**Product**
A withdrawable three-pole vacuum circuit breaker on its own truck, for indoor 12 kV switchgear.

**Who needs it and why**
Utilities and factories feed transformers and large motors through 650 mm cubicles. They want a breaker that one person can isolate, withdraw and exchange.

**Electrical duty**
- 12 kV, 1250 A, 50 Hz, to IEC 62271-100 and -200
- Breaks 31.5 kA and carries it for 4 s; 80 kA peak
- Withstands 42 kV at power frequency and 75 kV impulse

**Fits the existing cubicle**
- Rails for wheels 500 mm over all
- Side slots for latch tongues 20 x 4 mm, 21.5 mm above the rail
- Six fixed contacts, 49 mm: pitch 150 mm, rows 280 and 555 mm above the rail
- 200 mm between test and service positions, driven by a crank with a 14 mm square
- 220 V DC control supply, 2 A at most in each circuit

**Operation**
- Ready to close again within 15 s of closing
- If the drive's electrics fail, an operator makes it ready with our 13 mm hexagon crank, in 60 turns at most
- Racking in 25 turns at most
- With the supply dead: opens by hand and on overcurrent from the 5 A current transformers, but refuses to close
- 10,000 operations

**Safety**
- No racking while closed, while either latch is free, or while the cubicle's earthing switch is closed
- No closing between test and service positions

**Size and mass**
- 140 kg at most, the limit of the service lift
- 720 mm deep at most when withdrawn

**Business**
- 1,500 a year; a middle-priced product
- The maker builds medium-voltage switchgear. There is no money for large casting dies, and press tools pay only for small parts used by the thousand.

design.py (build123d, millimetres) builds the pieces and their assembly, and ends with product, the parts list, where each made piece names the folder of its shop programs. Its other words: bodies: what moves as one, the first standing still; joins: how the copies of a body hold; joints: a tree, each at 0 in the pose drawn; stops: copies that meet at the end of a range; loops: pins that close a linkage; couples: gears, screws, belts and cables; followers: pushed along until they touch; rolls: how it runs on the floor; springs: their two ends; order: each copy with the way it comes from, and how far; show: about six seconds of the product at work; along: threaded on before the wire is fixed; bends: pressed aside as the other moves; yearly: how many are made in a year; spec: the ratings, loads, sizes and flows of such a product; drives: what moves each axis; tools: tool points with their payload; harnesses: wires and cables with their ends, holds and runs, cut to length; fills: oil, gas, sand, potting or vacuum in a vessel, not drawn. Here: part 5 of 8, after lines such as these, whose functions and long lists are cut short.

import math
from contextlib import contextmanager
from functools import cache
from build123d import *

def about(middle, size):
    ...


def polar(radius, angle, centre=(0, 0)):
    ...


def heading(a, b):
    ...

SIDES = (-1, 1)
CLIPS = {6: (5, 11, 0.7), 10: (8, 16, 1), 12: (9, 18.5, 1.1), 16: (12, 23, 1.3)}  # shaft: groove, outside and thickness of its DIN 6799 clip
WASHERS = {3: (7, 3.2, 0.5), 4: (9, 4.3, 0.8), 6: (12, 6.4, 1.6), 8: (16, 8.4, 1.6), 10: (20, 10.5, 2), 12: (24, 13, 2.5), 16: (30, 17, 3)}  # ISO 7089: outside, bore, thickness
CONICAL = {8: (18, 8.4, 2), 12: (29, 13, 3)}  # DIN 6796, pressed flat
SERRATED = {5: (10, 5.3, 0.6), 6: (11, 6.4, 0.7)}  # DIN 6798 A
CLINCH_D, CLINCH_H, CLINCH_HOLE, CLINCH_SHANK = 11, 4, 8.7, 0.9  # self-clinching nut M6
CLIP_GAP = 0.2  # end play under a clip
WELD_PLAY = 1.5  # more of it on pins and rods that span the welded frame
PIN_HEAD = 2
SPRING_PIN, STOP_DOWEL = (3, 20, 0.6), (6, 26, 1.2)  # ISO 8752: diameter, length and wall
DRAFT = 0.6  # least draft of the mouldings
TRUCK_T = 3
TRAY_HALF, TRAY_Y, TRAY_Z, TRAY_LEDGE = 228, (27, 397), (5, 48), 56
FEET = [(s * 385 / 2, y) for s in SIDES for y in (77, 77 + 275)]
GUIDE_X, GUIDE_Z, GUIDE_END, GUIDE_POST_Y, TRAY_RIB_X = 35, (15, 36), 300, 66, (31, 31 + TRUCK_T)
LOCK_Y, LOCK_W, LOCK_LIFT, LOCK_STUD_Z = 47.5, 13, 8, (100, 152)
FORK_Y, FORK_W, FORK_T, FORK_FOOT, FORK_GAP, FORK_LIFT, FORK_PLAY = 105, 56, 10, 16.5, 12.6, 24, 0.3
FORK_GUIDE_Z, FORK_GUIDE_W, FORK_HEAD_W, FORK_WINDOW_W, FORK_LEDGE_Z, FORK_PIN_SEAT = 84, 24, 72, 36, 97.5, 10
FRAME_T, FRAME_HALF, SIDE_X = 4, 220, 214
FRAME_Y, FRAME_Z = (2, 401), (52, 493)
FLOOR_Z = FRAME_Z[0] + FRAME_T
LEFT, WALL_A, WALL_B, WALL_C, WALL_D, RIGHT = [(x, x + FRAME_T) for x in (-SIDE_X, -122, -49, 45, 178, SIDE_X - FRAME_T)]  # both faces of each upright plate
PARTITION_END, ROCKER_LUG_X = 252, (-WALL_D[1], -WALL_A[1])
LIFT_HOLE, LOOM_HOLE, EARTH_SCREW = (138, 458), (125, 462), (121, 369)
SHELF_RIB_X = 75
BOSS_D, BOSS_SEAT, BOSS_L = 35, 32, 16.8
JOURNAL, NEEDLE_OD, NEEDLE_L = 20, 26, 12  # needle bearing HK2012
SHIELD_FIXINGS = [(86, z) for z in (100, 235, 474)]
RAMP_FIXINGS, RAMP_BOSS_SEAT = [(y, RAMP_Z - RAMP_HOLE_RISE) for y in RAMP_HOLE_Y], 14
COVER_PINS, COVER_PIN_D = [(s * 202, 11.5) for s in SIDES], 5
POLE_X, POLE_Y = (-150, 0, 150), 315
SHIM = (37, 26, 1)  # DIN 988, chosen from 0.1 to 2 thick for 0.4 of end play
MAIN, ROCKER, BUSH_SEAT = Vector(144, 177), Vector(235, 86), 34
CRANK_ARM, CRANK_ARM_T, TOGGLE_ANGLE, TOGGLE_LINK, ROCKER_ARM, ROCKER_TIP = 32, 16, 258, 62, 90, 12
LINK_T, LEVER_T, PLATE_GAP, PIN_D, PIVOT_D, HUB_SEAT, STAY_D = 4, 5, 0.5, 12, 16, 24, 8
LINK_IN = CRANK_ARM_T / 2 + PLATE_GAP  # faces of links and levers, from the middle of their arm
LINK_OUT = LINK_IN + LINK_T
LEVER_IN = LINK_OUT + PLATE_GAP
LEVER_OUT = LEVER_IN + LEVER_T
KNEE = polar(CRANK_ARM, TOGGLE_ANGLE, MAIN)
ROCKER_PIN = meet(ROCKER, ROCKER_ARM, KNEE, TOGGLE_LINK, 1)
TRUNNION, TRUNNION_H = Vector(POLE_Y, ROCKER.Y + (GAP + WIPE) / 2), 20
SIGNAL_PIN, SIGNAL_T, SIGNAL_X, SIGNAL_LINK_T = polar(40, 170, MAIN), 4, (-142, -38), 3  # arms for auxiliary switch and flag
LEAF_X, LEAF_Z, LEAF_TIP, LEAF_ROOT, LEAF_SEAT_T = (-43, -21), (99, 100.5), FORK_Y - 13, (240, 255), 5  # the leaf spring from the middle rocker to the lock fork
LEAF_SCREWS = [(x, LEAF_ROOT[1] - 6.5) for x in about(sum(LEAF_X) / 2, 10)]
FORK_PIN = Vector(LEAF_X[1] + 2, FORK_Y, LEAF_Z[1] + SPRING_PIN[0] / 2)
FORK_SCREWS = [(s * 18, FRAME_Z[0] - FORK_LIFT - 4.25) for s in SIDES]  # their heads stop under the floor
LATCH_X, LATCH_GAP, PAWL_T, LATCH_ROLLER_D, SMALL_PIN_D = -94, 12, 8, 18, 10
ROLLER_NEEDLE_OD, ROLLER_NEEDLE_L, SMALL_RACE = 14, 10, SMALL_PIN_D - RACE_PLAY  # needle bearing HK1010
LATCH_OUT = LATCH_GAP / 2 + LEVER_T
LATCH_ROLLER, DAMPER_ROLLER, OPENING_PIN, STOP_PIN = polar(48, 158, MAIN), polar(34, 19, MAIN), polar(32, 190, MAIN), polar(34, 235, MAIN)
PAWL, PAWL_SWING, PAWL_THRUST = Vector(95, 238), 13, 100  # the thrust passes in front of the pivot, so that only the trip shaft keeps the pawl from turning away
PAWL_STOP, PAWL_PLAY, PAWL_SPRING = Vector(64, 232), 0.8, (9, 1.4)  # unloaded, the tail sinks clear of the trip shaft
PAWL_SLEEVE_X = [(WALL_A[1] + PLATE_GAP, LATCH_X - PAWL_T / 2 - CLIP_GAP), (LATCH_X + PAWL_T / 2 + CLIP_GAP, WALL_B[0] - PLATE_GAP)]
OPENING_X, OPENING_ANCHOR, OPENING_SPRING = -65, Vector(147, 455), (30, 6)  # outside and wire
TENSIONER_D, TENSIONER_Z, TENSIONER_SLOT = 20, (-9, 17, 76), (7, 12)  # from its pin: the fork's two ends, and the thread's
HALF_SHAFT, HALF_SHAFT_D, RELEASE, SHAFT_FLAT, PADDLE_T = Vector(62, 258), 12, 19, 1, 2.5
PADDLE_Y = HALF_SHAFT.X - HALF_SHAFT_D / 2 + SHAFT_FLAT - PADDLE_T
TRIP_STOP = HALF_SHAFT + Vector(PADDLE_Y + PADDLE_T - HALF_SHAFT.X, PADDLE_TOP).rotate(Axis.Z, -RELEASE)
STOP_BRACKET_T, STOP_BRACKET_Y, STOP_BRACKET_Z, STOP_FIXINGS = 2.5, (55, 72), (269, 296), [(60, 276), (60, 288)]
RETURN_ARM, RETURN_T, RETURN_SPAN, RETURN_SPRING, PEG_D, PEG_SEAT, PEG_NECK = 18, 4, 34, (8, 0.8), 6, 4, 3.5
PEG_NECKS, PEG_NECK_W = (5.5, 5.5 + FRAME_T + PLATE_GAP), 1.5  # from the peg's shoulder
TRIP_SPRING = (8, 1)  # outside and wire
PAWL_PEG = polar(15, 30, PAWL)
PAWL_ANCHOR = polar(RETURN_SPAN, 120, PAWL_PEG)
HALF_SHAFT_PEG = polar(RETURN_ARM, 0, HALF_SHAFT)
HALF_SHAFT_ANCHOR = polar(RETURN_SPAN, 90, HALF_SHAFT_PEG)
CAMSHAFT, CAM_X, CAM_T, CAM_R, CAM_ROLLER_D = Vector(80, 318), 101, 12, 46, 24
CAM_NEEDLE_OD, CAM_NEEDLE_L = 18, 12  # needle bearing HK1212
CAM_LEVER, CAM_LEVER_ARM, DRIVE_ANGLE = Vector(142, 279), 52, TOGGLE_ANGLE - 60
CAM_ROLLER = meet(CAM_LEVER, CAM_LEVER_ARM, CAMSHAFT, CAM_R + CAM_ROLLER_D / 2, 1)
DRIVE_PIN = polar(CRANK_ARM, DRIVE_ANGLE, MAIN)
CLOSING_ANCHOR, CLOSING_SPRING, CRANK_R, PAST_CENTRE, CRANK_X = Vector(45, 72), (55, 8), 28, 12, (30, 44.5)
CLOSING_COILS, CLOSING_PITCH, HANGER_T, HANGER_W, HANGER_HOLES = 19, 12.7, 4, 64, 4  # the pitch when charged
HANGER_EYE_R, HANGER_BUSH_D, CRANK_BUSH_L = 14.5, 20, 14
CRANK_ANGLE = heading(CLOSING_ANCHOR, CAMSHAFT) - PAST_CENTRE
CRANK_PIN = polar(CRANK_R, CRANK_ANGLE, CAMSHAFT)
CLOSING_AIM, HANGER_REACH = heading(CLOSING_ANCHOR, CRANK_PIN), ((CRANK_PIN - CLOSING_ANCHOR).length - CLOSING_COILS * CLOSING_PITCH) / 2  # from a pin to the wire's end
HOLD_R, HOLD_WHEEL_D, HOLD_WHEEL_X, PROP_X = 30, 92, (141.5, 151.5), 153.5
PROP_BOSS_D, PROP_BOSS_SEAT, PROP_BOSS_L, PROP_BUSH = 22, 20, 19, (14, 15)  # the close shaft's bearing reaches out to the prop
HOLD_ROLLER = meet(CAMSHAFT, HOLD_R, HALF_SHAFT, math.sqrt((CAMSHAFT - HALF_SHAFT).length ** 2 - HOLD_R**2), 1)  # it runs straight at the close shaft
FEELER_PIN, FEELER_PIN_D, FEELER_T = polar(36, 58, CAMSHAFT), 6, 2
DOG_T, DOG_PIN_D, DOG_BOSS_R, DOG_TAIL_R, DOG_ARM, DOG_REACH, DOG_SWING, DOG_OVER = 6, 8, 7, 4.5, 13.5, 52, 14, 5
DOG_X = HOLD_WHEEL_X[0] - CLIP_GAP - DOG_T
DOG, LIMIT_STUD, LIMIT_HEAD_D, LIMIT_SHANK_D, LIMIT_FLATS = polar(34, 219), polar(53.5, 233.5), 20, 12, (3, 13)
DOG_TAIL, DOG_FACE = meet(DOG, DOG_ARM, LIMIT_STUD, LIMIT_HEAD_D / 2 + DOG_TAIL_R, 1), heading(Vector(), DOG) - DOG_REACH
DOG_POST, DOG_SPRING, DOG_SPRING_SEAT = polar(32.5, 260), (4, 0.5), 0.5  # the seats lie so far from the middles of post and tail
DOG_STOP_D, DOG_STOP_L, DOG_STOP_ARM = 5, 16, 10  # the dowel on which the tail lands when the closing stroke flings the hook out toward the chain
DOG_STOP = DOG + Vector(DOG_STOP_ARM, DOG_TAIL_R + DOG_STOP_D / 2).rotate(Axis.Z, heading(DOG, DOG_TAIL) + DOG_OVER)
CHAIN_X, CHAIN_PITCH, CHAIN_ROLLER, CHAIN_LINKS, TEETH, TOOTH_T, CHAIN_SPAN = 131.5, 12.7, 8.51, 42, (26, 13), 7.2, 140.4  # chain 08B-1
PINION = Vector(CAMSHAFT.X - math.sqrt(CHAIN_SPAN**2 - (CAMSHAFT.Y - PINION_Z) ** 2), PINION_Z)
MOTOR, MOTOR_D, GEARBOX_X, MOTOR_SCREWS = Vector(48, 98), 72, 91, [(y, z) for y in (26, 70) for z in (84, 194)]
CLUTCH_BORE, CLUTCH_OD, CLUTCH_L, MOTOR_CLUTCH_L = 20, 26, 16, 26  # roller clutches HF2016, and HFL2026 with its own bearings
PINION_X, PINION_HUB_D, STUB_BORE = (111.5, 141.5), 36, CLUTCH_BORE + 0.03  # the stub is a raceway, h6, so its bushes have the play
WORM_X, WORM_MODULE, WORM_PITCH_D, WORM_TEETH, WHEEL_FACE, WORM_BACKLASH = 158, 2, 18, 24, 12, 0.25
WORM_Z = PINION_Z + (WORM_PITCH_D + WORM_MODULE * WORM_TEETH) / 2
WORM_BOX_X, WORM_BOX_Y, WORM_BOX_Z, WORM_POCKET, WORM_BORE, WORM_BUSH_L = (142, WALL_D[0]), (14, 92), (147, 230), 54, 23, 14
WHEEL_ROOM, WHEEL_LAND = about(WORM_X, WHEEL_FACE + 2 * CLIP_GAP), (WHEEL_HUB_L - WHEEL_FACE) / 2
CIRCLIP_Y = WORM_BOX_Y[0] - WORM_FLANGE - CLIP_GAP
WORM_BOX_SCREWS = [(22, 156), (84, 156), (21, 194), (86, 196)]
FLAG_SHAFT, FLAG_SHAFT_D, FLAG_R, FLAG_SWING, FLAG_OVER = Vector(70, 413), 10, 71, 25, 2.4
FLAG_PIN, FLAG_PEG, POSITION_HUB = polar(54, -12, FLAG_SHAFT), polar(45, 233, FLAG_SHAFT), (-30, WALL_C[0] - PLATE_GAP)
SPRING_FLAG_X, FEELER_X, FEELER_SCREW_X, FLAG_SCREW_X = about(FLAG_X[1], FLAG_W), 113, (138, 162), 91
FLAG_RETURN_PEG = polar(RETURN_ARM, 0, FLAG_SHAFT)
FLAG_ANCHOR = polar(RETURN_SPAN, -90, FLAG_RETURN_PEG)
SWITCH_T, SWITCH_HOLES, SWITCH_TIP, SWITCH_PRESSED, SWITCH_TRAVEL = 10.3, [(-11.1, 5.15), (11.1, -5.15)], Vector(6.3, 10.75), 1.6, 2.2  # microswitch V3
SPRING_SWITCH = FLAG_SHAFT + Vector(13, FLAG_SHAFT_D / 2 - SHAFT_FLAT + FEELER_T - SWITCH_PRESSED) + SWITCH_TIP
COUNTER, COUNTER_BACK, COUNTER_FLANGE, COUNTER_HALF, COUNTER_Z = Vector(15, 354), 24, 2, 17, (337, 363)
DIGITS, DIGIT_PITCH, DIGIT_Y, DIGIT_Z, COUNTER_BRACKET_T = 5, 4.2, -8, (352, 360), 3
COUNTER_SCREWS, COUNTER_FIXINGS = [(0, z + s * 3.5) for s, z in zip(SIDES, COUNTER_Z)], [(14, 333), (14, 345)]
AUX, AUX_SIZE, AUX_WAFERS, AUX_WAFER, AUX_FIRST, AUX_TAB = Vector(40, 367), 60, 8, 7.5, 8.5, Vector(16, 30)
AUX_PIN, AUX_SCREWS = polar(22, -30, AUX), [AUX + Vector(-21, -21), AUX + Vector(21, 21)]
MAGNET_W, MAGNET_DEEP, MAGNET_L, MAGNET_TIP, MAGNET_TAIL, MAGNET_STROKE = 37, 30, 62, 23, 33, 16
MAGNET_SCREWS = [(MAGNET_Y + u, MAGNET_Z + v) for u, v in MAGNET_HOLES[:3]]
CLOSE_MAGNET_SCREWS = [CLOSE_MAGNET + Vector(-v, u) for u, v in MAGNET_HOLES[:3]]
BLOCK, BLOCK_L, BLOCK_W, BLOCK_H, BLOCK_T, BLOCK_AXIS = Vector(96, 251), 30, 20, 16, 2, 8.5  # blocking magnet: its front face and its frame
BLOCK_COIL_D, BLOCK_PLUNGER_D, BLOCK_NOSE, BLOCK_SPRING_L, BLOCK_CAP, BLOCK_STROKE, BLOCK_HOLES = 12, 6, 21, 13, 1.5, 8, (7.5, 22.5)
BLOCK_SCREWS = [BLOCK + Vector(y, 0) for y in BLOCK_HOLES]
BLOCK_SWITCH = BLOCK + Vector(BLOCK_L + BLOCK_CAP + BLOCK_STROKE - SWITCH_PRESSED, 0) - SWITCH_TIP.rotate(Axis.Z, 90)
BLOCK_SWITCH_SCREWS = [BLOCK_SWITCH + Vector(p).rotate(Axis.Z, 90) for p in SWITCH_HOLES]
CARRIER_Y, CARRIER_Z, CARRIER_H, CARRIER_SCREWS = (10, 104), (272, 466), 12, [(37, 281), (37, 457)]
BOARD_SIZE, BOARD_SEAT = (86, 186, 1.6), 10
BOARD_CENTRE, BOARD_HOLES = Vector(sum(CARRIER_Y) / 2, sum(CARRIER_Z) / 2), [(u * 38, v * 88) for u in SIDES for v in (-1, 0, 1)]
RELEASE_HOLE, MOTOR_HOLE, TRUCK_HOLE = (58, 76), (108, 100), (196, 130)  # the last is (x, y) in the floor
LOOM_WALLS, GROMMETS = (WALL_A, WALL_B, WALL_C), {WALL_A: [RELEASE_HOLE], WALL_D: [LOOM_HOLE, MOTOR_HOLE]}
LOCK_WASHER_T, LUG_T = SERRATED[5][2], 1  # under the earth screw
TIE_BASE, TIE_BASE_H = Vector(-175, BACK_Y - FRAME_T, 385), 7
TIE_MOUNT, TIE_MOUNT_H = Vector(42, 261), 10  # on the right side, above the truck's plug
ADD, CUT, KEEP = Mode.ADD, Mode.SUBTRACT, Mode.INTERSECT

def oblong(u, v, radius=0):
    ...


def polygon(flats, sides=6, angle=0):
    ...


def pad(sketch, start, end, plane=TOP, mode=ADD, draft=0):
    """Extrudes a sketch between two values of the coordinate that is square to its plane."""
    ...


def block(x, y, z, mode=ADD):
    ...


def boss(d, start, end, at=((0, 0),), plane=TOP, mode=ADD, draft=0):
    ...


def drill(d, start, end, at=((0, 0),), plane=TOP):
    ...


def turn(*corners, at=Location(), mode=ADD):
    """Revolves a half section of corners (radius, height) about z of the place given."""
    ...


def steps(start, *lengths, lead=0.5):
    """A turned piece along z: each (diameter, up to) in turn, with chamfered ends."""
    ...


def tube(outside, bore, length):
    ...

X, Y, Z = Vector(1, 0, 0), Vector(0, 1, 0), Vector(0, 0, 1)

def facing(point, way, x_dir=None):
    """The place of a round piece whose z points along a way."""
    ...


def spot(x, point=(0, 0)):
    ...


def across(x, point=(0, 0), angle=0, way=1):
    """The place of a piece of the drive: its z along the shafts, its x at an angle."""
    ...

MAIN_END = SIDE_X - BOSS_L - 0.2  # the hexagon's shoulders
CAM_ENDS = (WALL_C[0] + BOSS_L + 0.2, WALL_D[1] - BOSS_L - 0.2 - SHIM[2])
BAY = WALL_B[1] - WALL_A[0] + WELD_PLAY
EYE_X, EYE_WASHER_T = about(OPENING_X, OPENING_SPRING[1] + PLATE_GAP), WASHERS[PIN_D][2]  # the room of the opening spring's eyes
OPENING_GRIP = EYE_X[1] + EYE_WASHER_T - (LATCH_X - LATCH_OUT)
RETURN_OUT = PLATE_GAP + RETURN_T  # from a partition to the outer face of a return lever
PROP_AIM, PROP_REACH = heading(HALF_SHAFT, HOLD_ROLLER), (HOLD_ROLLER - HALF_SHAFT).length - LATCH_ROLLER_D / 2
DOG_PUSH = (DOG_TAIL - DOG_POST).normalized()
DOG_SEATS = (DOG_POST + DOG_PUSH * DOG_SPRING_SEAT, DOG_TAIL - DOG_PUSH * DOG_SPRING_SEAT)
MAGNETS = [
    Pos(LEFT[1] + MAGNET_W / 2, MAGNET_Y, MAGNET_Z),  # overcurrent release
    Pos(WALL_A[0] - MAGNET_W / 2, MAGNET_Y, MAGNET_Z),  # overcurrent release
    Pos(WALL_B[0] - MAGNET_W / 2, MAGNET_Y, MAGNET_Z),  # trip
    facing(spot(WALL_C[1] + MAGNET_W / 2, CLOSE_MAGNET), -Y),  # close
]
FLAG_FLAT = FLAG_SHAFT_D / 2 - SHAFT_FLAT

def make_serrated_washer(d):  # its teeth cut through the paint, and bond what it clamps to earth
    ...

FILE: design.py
def make_board_carrier():
    posts = [BOARD_CENTRE + Vector(p) for p in BOARD_HOLES]
    with BuildPart() as carrier:
        pad(oblong(CARRIER_Y, CARRIER_Z, 3), CARRIER_H, 0, draft=1)
        pad(oblong((CARRIER_Y[0] + 2, CARRIER_Y[1] - 2), (CARRIER_Z[0] + 2, CARRIER_Z[1] - 2), 1), CARRIER_H, 2, mode=CUT, draft=1)
        boss(6.5, 2, BOARD_SEAT, posts, draft=1)
        boss(2.4, BOARD_SEAT, 1.5, posts, mode=CUT, draft=DRAFT)
        boss(9, 2, 7, CARRIER_SCREWS, draft=1)
        drill(5, 0, 7, CARRIER_SCREWS)
    return carrier.part


def make_control_board():
    with BuildPart() as board:
        pad(oblong(about(0, BOARD_SIZE[0]), about(0, BOARD_SIZE[1])), 0, BOARD_SIZE[2])
        drill(3.2, 0, BOARD_SIZE[2], BOARD_HOLES)
    return board.part


# ---------------------------------------------------------------- standard parts
# Threads without a lock washer or lock nut are set with medium thread locker, the ring nuts and wipe plungers too.
STANDARD = {
    "Axle nut": "ISO4032 M10", "Handle screw": "ISO4762 M5x12", "Collar bolt": "ISO4017 M6x20", "Collar washer": "ISO7089 M6", "Clinch nut": "CLINCH M6", "Nose screw": "ISO7045 M4x6",
    "Lead nut screw": "ISO4762 M6x16", "Striker screw": "ISO7045 M3x5", "Position switch screw": "ISO7045 M3x30", "Position switch washer": "ISO7089 M3", "Position switch nut": "ISO4032 M3", "Key stud nut": "ISO4032 M8", "Earth bar screw": "ISO10642 M6x16", "Earth bar nut": "ISO4032 M6", "Slide screw": "ISO4762 M4x5",
    "Truck bolt": "ISO4017 M12x20", "Truck washer": "ISO7089 M12", "Ramp screw": "ISO7380 M8x16", "Ramp washer": "ISO7089 M8", "Fork screw": "ISO4762 M5x10", "Leaf screw": "ISO4762 M4x10",
    "Side shield screw": "ISO7380 M6x12", "Top shield screw": "ISO4762 M6x16", "Top shield washer": "ISO7089 M6", "Top shield nut": "ISO4032 M6",
    "Cover screw": "ISO4762 M5x10", "Fascia screw": "TAPPING 3.5x9.5", "Plug screw": "TAPPING 3.5x45", "Earth screw": "ISO7045 M5x12",
    "Terminal bolt": "ISO4762 M12x50", "Foil screw": "ISO4762 M8x45", "Guide screw": "ISO4762 M4x8", "Pole bolt": "ISO4762 M10x20", "Rod nut": "ISO4032 M12", "Arm bolt": "ISO4762 M16x55", "Arm washer": "ISO7089 M16",
    "Damper screw": "ISO4017 M10x16", "Eye washer": "ISO7089 M12", "Paddle screw": "ISO4762 M4x12", "Paddle washer": "ISO7089 M4", "Stop screw": "ISO4762 M4x12", "Stop nut": "ISO4032 M4", "Stop bracket screw": "ISO4762 M4x8", "Crank dowel": "ISO2338 6x32", "Feeler pin": "ISO2338 6x22", "Drive pawl stop": f"ISO2338 {DOG_STOP_D}x{DOG_STOP_L}",
    "Motor screw": "ISO4762 M6x12", "Worm box screw": "ISO4017 M6x16", "Limit stud nut": "ISO4032 M8", "Tie mount screw": "ISO4762 M4x10", "Tensioner washer": "ISO7089 M10", "Tensioner nut": "ISO4032 M10", "Flag screw": "ISO7045 M4x12", "Feeler screw": "ISO7045 M4x8",
    "Counter screw": "ISO7045 M3x5", "Counter bracket screw": "ISO4762 M4x8", "Aux switch screw": "ISO4762 M5x12", "Spring switch screw": "ISO4762 M3x45", "Blocking screw": "ISO4762 M3x6", "Blocking switch screw": "ISO4762 M3x14",
    "Magnet screw": "ISO4762 M4x8", "Magnet washer": "ISO7089 M4", "Carrier screw": "ISO4762 M4x10", "Carrier washer": "ISO7089 M4", "Carrier insert": "INSERT M4x6", "Board screw": "TAPPING 2.9x9.5",
    "Rod clip": "DIN6799 12", "Crank clip": "DIN6799 12", "Knee clip": "DIN6799 9", "Lever clip": "DIN6799 9", "Opening clip": "DIN6799 9", "Trip clip": "DIN6799 9", "Close clip": "DIN6799 9",
    "Roller clip": "DIN6799 8", "Bay clip": "DIN6799 8", "Flag clip": "DIN6799 8", "Signal clip": "DIN6799 5", "Interlock clip": "DIN6799 5", "Catch clip": "DIN6799 5",
}
HEADS = {  # across, high and key, by thread
    "ISO4762": {3: (5.5, 3, 2.5), 4: (7, 4, 3), 5: (8.5, 5, 4), 6: (10, 6, 5), 8: (13, 8, 6), 10: (16, 10, 8), 12: (18, 12, 10), 16: (24, 16, 14)},
    "ISO10642": {6: (13.44, 3.72, 4)},
    "ISO7380": {6: (10.5, 3.3, 4), 8: (14, 4.4, 5)},
    "ISO7045": {3: (5.6, 2.4, 0), 4: (8, 3.1, 0), 5: (9.5, 3.7, 0)},
    "TAPPING": {2.9: (5.5, 2.4, 0), 3.5: (6.6, 2.9, 0)},
    "ISO4017": {6: (10, 4, 0), 10: (16, 6.4, 0), 12: (18, 7.5, 0)},
}
NUTS = {3: (5.5, 2.4), 4: (7, 3.2), 6: (10, 5.2), 8: (13, 6.8), 10: (16, 8.4), 12: (18, 10.8)}
LARGE_WASHER = (15, 5.3, 1)  # ISO 7093, M5
SPLIT_RINGS = {8: (12.7, 8.1, 2), 10: (16, 10.2, 2.5), 12: (18, 12.2, 2.5), 16: (24.4, 16.2, 3.5)}  # DIN 7980
LOCKED = {"Ramp lock washer": 8, "Pole lock washer": 10, "Truck lock washer": 12, "Arm lock washer": 16}
CURRENT_WASHERS = {"Foil washer": 8, "Stem washer": 12}  # conical: they keep the copper joints tight
EARTH_WASHERS = {"Earth lock washer": 5, "Shield lock washer": 6}  # serrated


def make_screw(kind, d, length):
    wide, high, key = HEADS[kind][d]
    top = 0 if kind == "ISO10642" else high
    with BuildPart() as screw:
        turn((0, -length), (0.4 * d, -length), (d / 2, 0.1 * d - length), (d / 2, 0), (0, 0))
        if kind == "ISO4017":
            pad(polygon(wide), 0, high)
        elif kind == "ISO10642":
            turn((0, -high), (d / 2, -high), (wide / 2, 0), (0, 0))
        else:
            turn((0, 0), (wide / 2, 0), (wide / 2, high, high * (0.1 if kind == "ISO4762" else 0.7)), (0, high))
        if key:
            pad(polygon(key), top - 0.55 * high, top, mode=CUT)
        elif kind != "ISO4017":
            block(about(0, wide / 2), about(0, d / 5), (high / 2, high), CUT)
            block(about(0, d / 5), about(0, wide / 2), (high / 2, high), CUT)
    return screw.part


def make_nut(d):
    with BuildPart() as nut:
        pad(polygon(NUTS[d][0]), 0, NUTS[d][1])
        drill(d, 0, NUTS[d][1])
    return nut.part


def make_clinch_nut(d):
    with BuildPart() as nut:
        boss(CLINCH_D, 0, CLINCH_H)
        boss(CLINCH_HOLE, -CLINCH_SHANK, 0)
        drill(d, -CLINCH_SHANK, CLINCH_H)
    return nut.part


def make_clip(root):
    _, outside, t = next(clip for clip in CLIPS.values() if clip[0] == root)
    with BuildPart() as clip:
        boss(outside, 0, t)
        drill(root, 0, t)
        block((0, outside), about(0, 0.84 * root), (0, t), CUT)
    return clip.part


def make_lock_washer(d):  # pressed flat
    outside, bore, t = SPLIT_RINGS[d]
    with BuildPart() as washer:
        boss(outside, 0, t)
        drill(bore, 0, t)
        with Locations(Location((outside / 2, 0, t / 2), (30, 0, 0))):
            Box(outside / 2, 0.4, 4 * t, mode=CUT)
    return washer.part


def make_dowel(d, length):
    with BuildPart() as dowel:
        steps(0, (d, length))
    return dowel.part


def screw_size(name):
    return [float(n) for n in STANDARD[name].split()[1].lstrip("M").split("x")]


@cache
def make_standard(name):
    if name in LOCKED:
        return make_lock_washer(LOCKED[name])
    if name in CURRENT_WASHERS:
        return tube(*CONICAL[CURRENT_WASHERS[name]])
    if name in EARTH_WASHERS:
        return make_serrated_washer(EARTH_WASHERS[name])
    kind, sizes = STANDARD[name].split()[0], screw_size(name)
    if kind in HEADS:
        return make_screw(kind, *sizes)
    return {"ISO4032": make_nut, "CLINCH": make_clinch_nut, "DIN6799": make_clip, "ISO2338": make_dowel, "ISO7089": lambda d: tube(*WASHERS[d]), "INSERT": lambda d, length: tube(d + 1, d, -length)}[kind](*sizes)


# ---------------------------------------------------------------- places, in the order of assembly
AT, BODIES, JOINS, SPRINGS, ORDER = {}, {"frame": []}, [], [], []
HOME = Location()


def place(name, places, on="frame"):
    """Adds copies of a piece to a body, and gives their names."""
    known = AT.setdefault(name, [])
    first = len(known)
    known += places if isinstance(places, list) else [places]
    names = [f"{name}-{k + 1}" for k in range(first, len(known))]
    BODIES.setdefault(on, []).extend(names)
    return names


def step(names, *moves, **how):
    """A step of assembly; the moves lead from the place outward."""
    way = {"from": list(moves[0].normalized()), "travel": moves[0].length} if len(moves) == 1 else {"path": [list(m) for m in moves]} if moves else {}
    ORDER.append({"put": names, **way, **how})


def fit(name, places, *moves, on="frame", join=(), **how):
    """Places a piece, puts it in and joins it: join is a kind and the copies that it holds to."""
    names = place(name, places, on)
    step(names, *moves, **how)
    JOINS.extend([copy, other, join[0]] for copy in names for other in join[1:])
    return names[0]


@contextmanager
def group(name, *moves, **how):
    first = len(ORDER)
    yield
    ORDER[first:] = [{"group": name, "steps": ORDER[first:]}]
    step([f"@{name}"], *moves, **how)


def up(z):
    return Pos(0, 0, z)


def screws(name, points, way, *washers, on="frame", then=()):
    d, length = screw_size(name)
    places = [facing(p, way) for p in points]
    for washer in washers:
        fit(washer, places, way * length, on=on)
        kinds = ((STANDARD, WASHERS), (LOCKED, SPLIT_RINGS), (CURRENT_WASHERS, CONICAL), (EARTH_WASHERS, SERRATED))
        *_, t = next((sizes[d] for names, sizes in kinds if washer in names), LARGE_WASHER)
        places = [at * up(t) for at in places]
    fit(name, places, way * (length + 1), *then, on=on)


def clip(name, face, point, way=1, on="frame", angle=0):
    fit(name, across(face + way * CLIP_GAP, point, angle, way), spot(0, polar(-22, angle)), on=on)


def pin(name, clip_name, head, face, point, on="frame", then=()):
    way = math.copysign(1, face - head)
    fit(name, across(head, point, way=way), X * (head - face - way * 3.6), *then, on=on)
    clip(clip_name, face, point, way, on)


def sprung(copy, body, point, other, other_point):
    SPRINGS.append({"copy": copy, "from": [body, list(point)], "to": [other, list(other_point)]})


def hook(name, x, anchor, reach, body, point, *moves):
    """A tension spring from the frame to a body; the middle of its eye's wire lies a reach beyond the anchor's centre."""
    angle = heading(anchor, point)
    copy = fit(name, facing(spot(x, polar(-reach, angle, anchor)), spot(0, polar(1, angle)), spot(0, polar(1, angle + 90))), *moves)
    sprung(copy, "frame", spot(x, anchor), body, spot(x, point))


def needle_roller(name, face, point, on, *moves):
    with group(name, *moves):
        ring = fit("Latch roller", across(face + CLIP_GAP, point), on=on)
        fit("Roller bearing", across(face + (LATCH_GAP - ROLLER_NEEDLE_L) / 2, point), X * 15, on=on, join=("press", ring))


def return_set(lever, clip_name, wall, shaft, peg, anchor, on, spring="Return spring", wire=RETURN_SPRING[1]):
    with group(f"{on} lever", X * 14, Z * 12, OUT):
        arm = fit(lever, across(wall[1] + PLATE_GAP, shaft), on=on)
        PEGS[on] = fit("Spring peg", across(wall[1] + PLATE_GAP, peg, way=-1), X * -10, on=on, join=("press", arm))
    clip(clip_name, wall[1] + RETURN_OUT, shaft, on=on)
    hook(spring, wall[0] - PEG_NECKS[0], anchor, (wire + PEG_NECK) / 2, on, peg, X * -8)


def microswitch(name, at, pressed, by, *moves):
    step(place("Microswitch body", at) + place("Microswitch plunger", at * Pos(0, -pressed), name), *moves)
    SWITCHES[name] = (at * Pos(SWITCH_TIP.X, SWITCH_TIP.Y, SWITCH_T / 2), pressed, by)


PEGS, SWITCHES = {}, {}
OUT = Y * -220  # out of the frame's open front
PHASES = dict(zip("ABC", POLE_X))
SHOES = dict(zip(("left shoe", "right shoe"), SIDES))

# Frame
FLOOR = fit("Frame floor", HOME)
fit("Foot", [Pos(x, y, TRAY_Z[1]) for x, y in FEET], Z * -20, join=("weld", FLOOR))
fit("Rocker lug", [across(x) for x in ROCKER_LUG_X], Z * 70, join=("weld", FLOOR, "Frame back-1"))
fit("Shelf rib", [across(s * SHELF_RIB_X) for s in SIDES], Z * 70, join=("weld", FLOOR, "Frame back-1"))
fit("Anchor lug", [across(x) for x in (-LINK_OUT, LINK_IN)], Z * 70, join=("weld", FLOOR))
UPRIGHTS = {"Left side": LEFT, "Switch partition": WALL_A, "Trip partition": WALL_B, "Motor partition": WALL_C, "Worm partition": WALL_D, "Right side": RIGHT}
WALLS = {wall: fit(name, across(wall[0]), Z * 440, join=("weld", FLOOR, "Frame back-1")) for name, wall in UPRIGHTS.items()}
BOSSES = {wall: across(wall[way < 0], shaft, way=way) for wall, shaft, way in ((LEFT, MAIN, 1), (RIGHT, MAIN, -1), (WALL_C, CAMSHAFT, 1))}
for wall, at in BOSSES.items():
    fit("Bearing boss", at, Plane(at).z_dir * 6, OUT, join=("weld", WALLS[wall]))
BACKSTOP = across(WALL_D[1] - BOSS_L, CAMSHAFT)
fit("Backstop boss", BACKSTOP, X * -20, OUT, join=("weld", WALLS[WALL_D]))
fit("Prop boss", across(WALL_D[1] - PROP_BOSS_L, HALF_SHAFT), X * -6, OUT, join=("weld", WALLS[WALL_D]))
for s, side, wall in zip(SIDES, (LEFT, RIGHT), (WALL_B, WALL_C)):
    fit("Ramp boss", [across(s * RIGHT[0], p, way=s) for p in RAMP_FIXINGS], X * (20 * s), join=("weld", WALLS[side]))
    fit("Clinch nut", [across(s * RIGHT[0], p, way=-s) for p in SHIELD_FIXINGS], X * (-3 * s), OUT, join=("press", WALLS[side]))
    fit("Fork guide", up(FORK_GUIDE_Z) * Rot(0, 90 - 90 * s, 0), OUT, join=("weld", WALLS[wall]))
fit("Frame back", HOME, Z * 400, join=("weld", FLOOR))
fit("Cover pin", [Pos(x, y, FRAME_Z[1]) for x, y in COVER_PINS], Z * 20, join=("press", "Frame back-1"))


def needle_bearing(wall, *moves):
    fit("Needle bearing", BOSSES[wall] * up(BOSS_L - NEEDLE_L), *moves, join=("press", f"Bearing boss-{list(BOSSES).index(wall) + 1}"))


for wall, anchor, way in ((WALL_A, PAWL_ANCHOR, 1), (WALL_B, HALF_SHAFT_ANCHOR, -1), (WALL_D, HALF_SHAFT_ANCHOR, -1), (WALL_D, FLAG_ANCHOR, -1)):
    fit("Spring peg", across(wall[way > 0], anchor, way=way), X * (6 * way), OUT, join=("press", WALLS[wall]))
for wall in LOOM_WALLS:
    fit("Loom grommet", across(wall[0], LOOM_HOLE), X * 12, OUT, join=("snap", WALLS[wall]))
fit("Loom grommet", Pos(*TRUCK_HOLE, FRAME_Z[0]), Z * 12, OUT, join=("snap", FLOOR))
for wall, holes in GROMMETS.items():
    fit("Grommet", [across(wall[0], p) for p in holes], X * 12, Z * 13, OUT, join=("snap", WALLS[wall]))
fit("Tie base", facing(TIE_BASE, -Y), OUT, join=("glue", "Frame back-1"))
DAMPER = Vector(LATCH_X, DAMPER_ROLLER.X, FLOOR_Z)
step(place("Damper body", Pos(DAMPER)) + place("Damper rod", Pos(DAMPER), "damper rod"), Z * 20, OUT)
screws("Damper screw", [DAMPER - Z * FRAME_T], -Z)

# Main shaft, latch and rockers
for wall, way in ((WALL_B, 1), (WALL_C, -1)):
    fit("Shaft bush", across(wall[way > 0], MAIN, way=way), X * (16 * way), OUT, join=("press", WALLS[wall]))


def spacer(start, end, *moves, shaft=MAIN, on="main shaft"):
    fit(f"Spacer {end - start:.0f}", across(start, shaft), *moves, on=on)


DRIVE_ARM_X = about(CAM_X, CRANK_ARM_T)
ARMS_X = [about(x, CRANK_ARM_T) for x in POLE_X]
SLEEVE_X = about(CAM_X / 2, 33)  # the spacer that runs in the motor partition's bush
spacer(LATCH_X + LATCH_OUT + LATCH_GAP, SIGNAL_X[1], X * 30, OUT)
spacer(*SLEEVE_X, X * 27, OUT)
ROOF_SEAT = Pos(OPENING_X, OPENING_ANCHOR.X, FRAME_Z[1])
with group("tensioner", Z * -80, OUT):
    fit("Tensioner", Pos(spot(OPENING_X, OPENING_ANCHOR)))
    fit("Tensioner nut", ROOF_SEAT * up(-FRAME_T - NUTS[10][1]), Z * 60)

with group("latch levers", OUT):
    fit("Latch lever", across(LATCH_X - LATCH_OUT, MAIN), on="main shaft")
    fit("Latch sector", across(LATCH_X - LATCH_GAP / 2, MAIN), X * 20, on="main shaft")
    fit("Latch lever", across(LATCH_X + LATCH_GAP / 2, MAIN), X * 20, on="main shaft")
    for name, point in (("latch roller", LATCH_ROLLER), ("damper roller", DAMPER_ROLLER)):
        needle_roller(name, LATCH_X - LATCH_GAP / 2, point, "main shaft", spot(0, polar(40, 60)))
        pin("Roller pin", "Roller clip", LATCH_X + LATCH_OUT, LATCH_X - LATCH_OUT, point, "main shaft")
    spacer(LATCH_X + LATCH_OUT, LATCH_X + LATCH_OUT + LATCH_GAP, X * 20)
    fit("Opening pin", across(LATCH_X - LATCH_OUT, OPENING_PIN), X * -50, on="main shaft")
    fit("Spring sleeve", across(LATCH_X + LATCH_OUT, OPENING_PIN), X * 30, on="main shaft")
    fit("Eye washer", across(EYE_X[0], OPENING_PIN, way=-1), X * 30, on="main shaft")
    hook("Opening spring", OPENING_X, OPENING_ANCHOR, (OPENING_SPRING[1] + SMALL_PIN_D) / 2, "main shaft", OPENING_PIN, X * 30)
    fit("Eye washer", across(EYE_X[1], OPENING_PIN), X * 30, on="main shaft")
    clip("Opening clip", LATCH_X - LATCH_OUT + OPENING_GRIP, OPENING_PIN, on="main shaft")
pin("Bay pin", "Bay clip", WALL_B[1], WALL_B[1] - BAY, STOP_PIN, then=[OUT])
pin("Anchor pin", "Bay clip", *about(OPENING_X, TENSIONER_D), OPENING_ANCHOR, then=[OUT])  # the spring hangs slack until the tensioner gets its upper nut
with group("pawl", Z * 2, OUT):
    fit("Pawl", across(LATCH_X - PAWL_T / 2, PAWL), on="pawl")
    fit("Spring peg", across(LATCH_X - PAWL_T / 2, PAWL_PEG, way=-1), X * -10, on="pawl", join=("press", "Pawl-1"))
for name, (start, _) in zip(("Short pawl sleeve", "Long pawl sleeve"), PAWL_SLEEVE_X):
    fit(name, across(start, PAWL), OUT)
for name, clip_name, point in (("Pawl pin", "Knee clip", PAWL), ("Bay pin", "Bay clip", PAWL_STOP)):
    pin(name, clip_name, WALL_B[1], WALL_B[1] - BAY, point, then=[OUT])
hook("Pawl spring", LATCH_X - PAWL_T / 2 - PEG_NECKS[1], PAWL_ANCHOR, (PAWL_SPRING[1] + PEG_NECK) / 2, "pawl", PAWL_PEG, X * -8)


def forked_lever(plate, link, x, pivot, angle, tip, far, on, link_body):
    """Two plates on a hub, with two links between their tips."""
    hub = fit("Lever hub", across(x, pivot), on=on)
    for face, s in ((-LEVER_OUT, -1), (LEVER_IN, 1)):
        fit(plate, across(x + face, pivot, angle), X * (20 * s), on=on, join=("weld", hub))
    with group(link_body, Y * -60):
        stay = fit("Link stay", across(x, (tip + far) / 2), on=link_body)
        for face, s in ((-LINK_OUT, -1), (LINK_IN, 1)):
            fit(link, across(x + face, tip, heading(tip, far)), X * (10 * s), on=link_body, join=("press", stay))


for phase, x in PHASES.items():
    with group(f"rocker {phase}", Y * -125, Z * 35, OUT, turn={"at": list(spot(x, ROCKER)), "axis": list(X), "angle": -12}):
        forked_lever("Rocker plate", "Toggle link", x, ROCKER, 0, ROCKER_PIN, KNEE, f"rocker {phase}", f"toggle {phase}")
        if phase == "B":
            fit("Leaf seat", up(LEAF_Z[1]), X * -20, on="rocker B", join=("weld", "Rocker plate-3"))
        fit("Roller", across(x + 0.1 - LINK_IN, ROCKER_PIN), Y * -40, on=f"toggle {phase}")
        pin("Lever pin", "Lever clip", x - LEVER_OUT, x + LEVER_OUT, ROCKER_PIN, f"toggle {phase}")
        with group(f"trunnion {phase}", spot(0, TRUNNION - ROCKER) / 2):
            fit("Trunnion", across(x, TRUNNION), on=f"rod {phase}")
            for side, s in SHOES.items():
                fit("Trunnion shoe", across(x + s * (LEVER_IN - CLIP_GAP), TRUNNION, heading(ROCKER, TRUNNION) + 90, s), X * (12 * s), on=f"{side} {phase}")
fit("Rocker rod", across(0, ROCKER), X * -410)
clip("Rod clip", ROCKER_LUG_X[0] - WELD_PLAY, ROCKER, -1)
clip("Rod clip", WALL_D[1], ROCKER)
FORK_FACES = about(FORK_Y, FORK_T)
with group("lock fork", Z * 75, OUT):
    fit("Lock fork", facing((0, FORK_FACES[1], 0), -Y), on="lock fork")
    fit("Roll pin", facing(FORK_PIN + X * FORK_PIN_SEAT, -X, -Y), X * -30, on="lock fork", join=("press", "Lock fork-1"))
screws("Fork screw", [(x, FORK_FACES[0], z) for x, z in FORK_SCREWS], -Y, on="lock fork")
fit("Fork leaf", HOME, Y * -260, on="rocker B")
fit("Leaf clamp", up(LEAF_Z[0] - TRUCK_T), Y * 30, Z * -50, on="rocker B")
screws("Leaf screw", [(x, y, LEAF_Z[0] - TRUCK_T) for x, y in LEAF_SCREWS], -Z, on="rocker B")
spacer(SIGNAL_X[0] + SIGNAL_T, LATCH_X - LATCH_OUT, X * -18, OUT)
STACK_END = MAIN_END - SHIM[2]
fit("Shaft shim", [across(s * STACK_END, MAIN, way=s) for s in SIDES], OUT, on="main shaft")
spacer(ARMS_X[2][1], STACK_END, X * -20, OUT)
fit("Signal arm", [across(x, MAIN) for x in SIGNAL_X], OUT, on="main shaft")
for span in ((-STACK_END, ARMS_X[0][0]), (SIGNAL_X[1] + SIGNAL_T, ARMS_X[1][0]), (ARMS_X[1][1], SLEEVE_X[0]), (SLEEVE_X[1], DRIVE_ARM_X[0]), (DRIVE_ARM_X[1], ARMS_X[2][0])):
    spacer(*span, OUT)
fit("Shaft arm", [*[across(x, MAIN, TOGGLE_ANGLE) for x, _ in ARMS_X], across(DRIVE_ARM_X[0], MAIN, DRIVE_ANGLE)], OUT, on="main shaft")
fit("Main shaft", across(0, MAIN, TOGGLE_ANGLE), X * -440, on="main shaft")
for wall, s in ((LEFT, -1), (RIGHT, 1)):
    needle_bearing(wall, X * (30 * s))
    fit("Shaft cap", across(s * SIDE_X, MAIN, way=s), X * (20 * s), join=("snap", JOINS[-1][1]))
for phase, x in PHASES.items():
    side = 1 if phase == "B" else -1
    pin("Knee pin", "Knee clip", x + side * LINK_OUT, x - side * LINK_OUT, KNEE, f"toggle {phase}")
fit("Tensioner washer", ROOF_SEAT, Z * 50)
fit("Tensioner nut", ROOF_SEAT * up(WASHERS[10][2]), Z * 50)
with group("cam lever", OUT):
    forked_lever("Cam lever", "Drive link", CAM_X, CAM_LEVER, heading(CAM_LEVER, CAM_ROLLER), CAM_ROLLER, DRIVE_PIN, "cam lever", "drive link")
    with group("cam roller", Y * -40):
        roller = fit("Cam roller", across(CAM_X + 0.1 - LINK_IN, CAM_ROLLER), on="drive link")
        fit("Cam bearing", across(CAM_X - CAM_NEEDLE_L / 2, CAM_ROLLER), X * 20, on="drive link", join=("press", roller))
    pin("Cam pin", "Lever clip", CAM_X - LEVER_OUT, CAM_X + LEVER_OUT, CAM_ROLLER, "drive link")
pin("Knee pin", "Knee clip", CAM_X - LINK_OUT, CAM_X + LINK_OUT, DRIVE_PIN, "drive link")
fit("Lever rod", across(WALL_C[0], CAM_LEVER), X * 190)
clip("Rod clip", WALL_C[0], CAM_LEVER, -1)
clip("Rod clip", WALL_D[1] + WELD_PLAY, CAM_LEVER)

# Auxiliary switch, signal links and board
step(place("Aux switch case", across(WALL_A[1], AUX)) + place("Aux switch rotor", across(WALL_A[1], AUX), "aux switch"), OUT)
screws("Aux switch screw", [spot(WALL_A[0], p) for p in AUX_SCREWS], -X)
SWITCH_LINK_X, FLAG_LINK_X = [x + SIGNAL_T + PLATE_GAP for x in SIGNAL_X[:2]]
fit("Switch link", across(SWITCH_LINK_X, SIGNAL_PIN, heading(SIGNAL_PIN, AUX_PIN)), Z * -3, OUT, on="switch link")
for point in (SIGNAL_PIN, AUX_PIN):
    pin("Signal pin", "Signal clip", SIGNAL_X[0], SWITCH_LINK_X + SIGNAL_LINK_T, point, "switch link")
fit("Flag link", across(FLAG_LINK_X, SIGNAL_PIN, heading(SIGNAL_PIN, FLAG_PIN)), Z * -6, OUT, on="flag link")
pin("Signal pin", "Signal clip", FLAG_LINK_X + SIGNAL_LINK_T, SIGNAL_X[1], SIGNAL_PIN, "flag link", [OUT])
fit("Earth lock washer", across(LEFT[1], EARTH_SCREW), X * 40, OUT)
screws("Earth screw", [spot(LEFT[1] + LOCK_WASHER_T + LUG_T, EARTH_SCREW)], X, then=[OUT])
with group("board", OUT):
    fit("Board carrier", across(LEFT[1]))
    fit("Carrier insert", [across(LEFT[1], p, way=-1) for p in CARRIER_SCREWS], X * -10, join=("press", "Board carrier-1"))  # knurled, and pressed in hot
    fit("Control board", across(LEFT[1] + BOARD_SEAT, BOARD_CENTRE), X * 20)
    screws("Board screw", [spot(LEFT[1] + BOARD_SEAT + BOARD_SIZE[2], BOARD_CENTRE + Vector(p)) for p in BOARD_HOLES], X)
screws("Carrier screw", [spot(LEFT[0], p) for p in CARRIER_SCREWS], -X, "Carrier washer")

# Charging train, magnets and interlock
with group("charging unit", Y * -3, Z * 14, OUT):
    fit("Worm box", HOME)
    fit("Pinion bush", across(WORM_BOX_X[0], PINION), X * -15, join=("press", "Worm box-1"))
    fit("Worm", facing((WORM_X, 0, WORM_Z), Y, -Z), Y * -90, on="hand worm")
    fit("Worm bush", facing((WORM_X, WORM_BOX_Y[0], WORM_Z), Y), Y * -45, join=("press", "Worm box-1"))
    fit("Worm circlip", facing((WORM_X, CIRCLIP_Y, WORM_Z), -Y, X - Z), Y * -25, on="hand worm", join=("snap", "Worm-1"))
    with group("worm wheel", X * 35, lead=-math.pi * WORM_TEETH * WORM_PITCH_D, at=list(spot(WORM_X, PINION))):
        fit("Worm wheel", across(WORM_X, PINION), on="worm wheel")
        fit("Clutch", across(WORM_X - CLUTCH_L / 2, PINION), X * 20, on="worm wheel", join=("press", "Worm wheel-1"))
    fit("Worm box cover", across(WHEEL_ROOM[1], PINION), X * 20, join=("press", "Worm box-1"))
    fit("Pinion", across(CHAIN_X, PINION), X * -45, on="pinion")
    fit("Motor clutch", across(PINION_X[0], PINION), X * -30, on="pinion", join=("press", "Pinion-1"))
    step(place("Motor case", HOME) + place("Motor shaft", across(GEARBOX_X, PINION), "pinion"), X * -80)  # the pinion overruns the shaft as the hand worm turns it
screws("Worm box screw", [spot(WALL_D[1], p) for p in WORM_BOX_SCREWS], X)
screws("Motor screw", [spot(WALL_C[0], p) for p in MOTOR_SCREWS], -X, then=[OUT])  # last, where the pinion's bearings have centred the motor
PLUNGERS = ["release 1", "release 2", "trip magnet", "close magnet"]
for body, at, face, way in zip(PLUNGERS, MAGNETS, (LEFT[0], WALL_A[1], WALL_B[1], WALL_C[0]), (-X, X, X, -X)):
    kind, tail = "Magnet" if "magnet" in body else "Release", at * up(PIN_HEAD - MAGNET_TAIL)
    unit = place(f"{kind} frame", at) + place(f"{kind} coil", at) + place(f"{kind} plunger", at, body) + place(f"{kind} tip", at, body) + place(f"{kind} spring", tail)
    step(unit, Z * 8, OUT)
    sprung(unit[-1], "frame", at.position, body, tail.position)
    washers = ["Magnet washer"] if face == LEFT[0] else []
    screws("Magnet screw", [spot(face, p) for p in (CLOSE_MAGNET_SCREWS if face > 0 else MAGNET_SCREWS)], way, *washers, then=[OUT])
microswitch("blocking switch", across(WALL_C[1], BLOCK_SWITCH, 90), 0, "Blocking plunger-1", OUT)
screws("Blocking switch screw", [spot(WALL_C[1] + SWITCH_T, p) for p in BLOCK_SWITCH_SCREWS], X, then=[OUT])
BLOCKER = facing(spot(WALL_C[1] + BLOCK_AXIS, BLOCK), Y)
unit = place("Blocking frame", BLOCKER) + place("Blocking coil", BLOCKER * up(BLOCK_T)) + place("Blocking plunger", BLOCKER, "blocking magnet") + place("Blocking spring", BLOCKER * up(-BLOCK_SPRING_L))
step(unit, OUT)
sprung(unit[-1], "frame", BLOCKER.position, "blocking magnet", BLOCKER.position - Y * BLOCK_SPRING_L)
screws("Blocking screw", [spot(WALL_C[0], p) for p in BLOCK_SCREWS], -X, then=[OUT])
fit("Interlock stud", [across(WALL_C[0], (LOCK_Y, z), way=-1) for z in LOCK_STUD_Z], X * -12, OUT, join=("press", WALLS[WALL_C]))
fit("Interlock bar", across(GUIDE_X, (LOCK_Y, 0)), X * -8, Z * 50, OUT, on="interlock bar")
for z in LOCK_STUD_Z:
    clip("Interlock clip", GUIDE_X, (LOCK_Y, z), -1)

# Close and trip shafts
fit("Prop bush", across(WALL_D[1] - PROP_BOSS_L, HALF_SHAFT), X * -18, OUT, join=("press", "Prop boss-1"))
fit("Prop", across(PROP_X, HALF_SHAFT), OUT, on="close shaft")
fit("Close shaft", across(0, HALF_SHAFT), X * -420, on="close shaft")
clip("Close clip", WALL_C[0], HALF_SHAFT, -1, "close shaft")
PROP_PIN_WAY = spot(0, polar(1, PROP_AIM + 90))
fit("Roll pin", facing(spot(PROP_X + PAWL_T / 2, HALF_SHAFT) - PROP_PIN_WAY * (SPRING_PIN[1] / 2), PROP_PIN_WAY, X), PROP_PIN_WAY * 110, on="close shaft", join=("press", "Prop-1", "Close shaft-1"))
return_set("Return lever", "Close clip", WALL_D, HALF_SHAFT, HALF_SHAFT_PEG, HALF_SHAFT_ANCHOR, "close shaft")
fit("Trip shaft", across(0, HALF_SHAFT), X * -190, on="trip shaft")
clip("Trip clip", WALL_B[0], HALF_SHAFT, -1, "trip shaft")
return_set("Return lever", "Trip clip", WALL_B, HALF_SHAFT, HALF_SHAFT_PEG, HALF_SHAFT_ANCHOR, "trip shaft", "Trip spring", TRIP_SPRING[1])
with group("trip stop", OUT):
    x = MAGNETS[2].position.X
    fit("Stop bracket", HOME)
    fit("Stop nut", facing((x, STOP_BRACKET_Y[1], TRIP_STOP.Y), Y), Y * 10)
    screws("Stop screw", [spot(x, TRIP_STOP) + Y * screw_size("Stop screw")[1]], Y)
screws("Stop bracket screw", [spot(WALL_B[0] - STOP_BRACKET_T, p) for p in STOP_FIXINGS], -X, then=[OUT])
for name, at in zip(("Release paddle", "Release paddle", "Trip paddle", "Close paddle"), MAGNETS):
    x = at.position.X
    on, moves = ("close shaft", [Y * -2, X * 16, Z * 12, OUT]) if x > 0 else ("trip shaft", [OUT])
    fit(name, Pos(x, 0, HALF_SHAFT.Y), *moves, on=on)
    screws("Paddle screw", [(x, PADDLE_Y, HALF_SHAFT.Y)], -Y, "Paddle washer", on=on)

# Closing spring and camshaft
needle_bearing(WALL_C, X * -20, OUT)
with group("crank", Z * 18, OUT):
    fit("Crank", across(CRANK_X[0], CAMSHAFT, CRANK_ANGLE), on="camshaft")
    fit("Crank pin", across(0, CRANK_PIN), X * -20, on="camshaft", join=("press", "Crank-1"))
    with group("closing spring", X * -40):
        along = spot(0, polar(1, CLOSING_AIM))
        ends = [spot(0, CLOSING_ANCHOR) + along * HANGER_REACH, spot(0, CRANK_PIN) - along * HANGER_REACH]
        sprung(fit("Closing spring", facing(ends[0] - along * (CLOSING_SPRING[1] / 2), along)), "anchor hanger", ends[0], "crank hanger", ends[1])
        for name, point, s in (("anchor", CLOSING_ANCHOR, -1), ("crank", CRANK_PIN, 1)):
            with group(f"{name} hanger", along * (3 * CLOSING_PITCH * s), lead=CLOSING_PITCH, at=list(ends[0])):
                hanger = fit("Spring hanger", across(0, point, CLOSING_AIM + 90 + 90 * s), on=f"{name} hanger")
                fit(f"{name.title()} bush", across(0, point), X * 15, on=f"{name} hanger", join=("press", hanger))
    clip("Crank clip", -CRANK_BUSH_L / 2, CRANK_PIN, -1, "camshaft", CLOSING_AIM + 180)
fit("Limit stud", across(WALL_D[0], CAMSHAFT + LIMIT_STUD, way=-1), X * -15, Y * -5, Z * 10, OUT)
fit("Limit stud nut", across(WALL_D[1], CAMSHAFT + LIMIT_STUD), X * 12, OUT)
spacer(CAM_ENDS[0], CAM_X - CAM_T / 2, OUT, shaft=CAMSHAFT, on="camshaft")
with group("cam", OUT):
    fit("Cam", across(CAM_X - CAM_T / 2, CAMSHAFT), on="camshaft")
    fit("Feeler pin", across(CAM_X - CAM_T / 2, FEELER_PIN), X * 20, on="camshaft", join=("press", "Cam-1"))
with group("holding wheel", Z * 14, OUT):
    fit("Holding wheel", across(HOLD_WHEEL_X[0], CAMSHAFT), on="camshaft")
    needle_roller("holding roller", HOLD_WHEEL_X[1], HOLD_ROLLER, "camshaft", X * 20)
    fit("Holding pin", across(HOLD_WHEEL_X[1], HOLD_ROLLER), X * 30, on="camshaft", join=("press", "Holding wheel-1"))
    fit("Drive pawl pin", across(HOLD_WHEEL_X[0], CAMSHAFT + DOG, way=-1), X * -15, on="camshaft", join=("press", "Holding wheel-1"))
    fit("Spring post", across(HOLD_WHEEL_X[0], CAMSHAFT + DOG_POST, heading(DOG_POST, DOG_TAIL), -1), X * -15, on="camshaft", join=("press", "Holding wheel-1"))
    fit("Drive pawl stop", across(HOLD_WHEEL_X[1], CAMSHAFT + DOG_STOP, way=-1), X * -20, on="camshaft", join=("press", "Holding wheel-1"))
    seat, root = [spot(DOG_X + DOG_T / 2, CAMSHAFT + p) for p in DOG_SEATS]
    sprung(fit("Drive pawl spring", facing(seat, spot(0, DOG_PUSH)), spot(0, DOG_PUSH) * 4, X * -10, on="camshaft"), "camshaft", seat, "drive pawl", root)
    fit("Drive pawl", across(DOG_X, CAMSHAFT), X * -15, on="drive pawl", turn={"at": list(spot(DOG_X, CAMSHAFT + DOG)), "axis": list(X), "angle": -30})
    fit("Sprocket", across(CHAIN_X, CAMSHAFT), X * -15, on="sprocket")
    fit("Sprocket sleeve", across(CAM_X + CAM_T / 2, CAMSHAFT), X * -30, on="camshaft")
fit("Shaft shim", across(CAM_ENDS[1], CAMSHAFT), OUT, on="camshaft")
fit("Camshaft", across(0, CAMSHAFT, CRANK_ANGLE), X * 200, on="camshaft")
fit("Backstop", BACKSTOP, X * 60, join=("press", "Backstop boss-1"))  # it catches the camshaft as that comes to rest after closing, with about 30 N m
DOWEL_WAY = spot(0, polar(1, CRANK_ANGLE + 90))
fit("Crank dowel", facing(spot(sum(CRANK_X) / 2, CAMSHAFT) - DOWEL_WAY * 16, DOWEL_WAY), DOWEL_WAY * 110, on="camshaft", join=("press", "Crank-1", "Camshaft-1"))
pin("Knee pin", "Knee clip", -LINK_OUT, LINK_OUT, CLOSING_ANCHOR, then=[Y * -28, Z * 12, OUT])  # with the crank at the bottom, where a lever draws the spring 8 down, to 440 N
fit("Chain", across(CHAIN_X), in_place="threaded")

# Flags, spring switches and counter
fit("Feeler", across(0, FLAG_SHAFT), Z * 30, OUT, on="spring flag")
with group("position flag", OUT):
    fit("Position flag", across(0, FLAG_SHAFT), on="position flag")
    fit("Flag crank", across(POSITION_HUB[0], FLAG_SHAFT), X * -10, on="position flag", join=("press", "Position flag-1"))
fit("Spring flag", across(0, FLAG_SHAFT), OUT, on="spring flag")
fit("Flag shaft", across(0, FLAG_SHAFT), X * 280, on="spring flag", aside={"Feeler-1": [0, 0, 2]})
for face, way in ((WALL_B[0], -1), (POSITION_HUB[0], -1)):
    clip("Flag clip", face, FLAG_SHAFT, way, "spring flag", 270)
screws("Flag screw", [spot(FLAG_SCREW_X, FLAG_SHAFT) + Z * 9], Z, on="spring flag", then=[Z * 10, OUT])
screws("Feeler screw", [spot(x, FLAG_SHAFT) + Z * (FLAG_FLAT + FEELER_T) for x in FEELER_SCREW_X], Z, on="spring flag", then=[Z * 10, OUT])
return_set("Flag lever", "Flag clip", WALL_D, FLAG_SHAFT, FLAG_RETURN_PEG, FLAG_ANCHOR, "spring flag")
for k in range(1, 5):
    microswitch(f"spring switch {k}", across(WALL_D[0] - k * SWITCH_T, SPRING_SWITCH, 180), SWITCH_PRESSED, "Feeler-1", Z * 6, OUT)
screws("Spring switch screw", [spot(WALL_D[0] - 4 * SWITCH_T, SPRING_SWITCH - Vector(p)) for p in SWITCH_HOLES], -X, then=[Z * 10, OUT])
pin("Signal pin", "Signal clip", POSITION_HUB[0] + SIGNAL_T, FLAG_LINK_X, FLAG_PIN, "flag link", [Z * 62, OUT])
with group("counter", spot(0, COUNTER - FLAG_PEG) * 2):
    step(place("Counter case", HOME) + place("Counter lever", across(0, COUNTER, heading(COUNTER, FLAG_PEG)), "counter"))
    fit("Counter bracket", HOME, Y * 30)
    screws("Counter screw", [(x, COUNTER_BACK - COUNTER_FLANGE, z) for x, z in COUNTER_SCREWS], -Y)
screws("Counter bracket screw", [spot(WALL_C[0] - COUNTER_BRACKET_T, p) for p in COUNTER_FIXINGS], -X, then=[OUT])
fit("Tie mount", across(RIGHT[0], TIE_MOUNT, way=-1), OUT)
screws("Tie mount screw", [spot(RIGHT[1], TIE_MOUNT)], X, "Carrier washer")

# Poles
CONTACTS, BENDS = {}, []
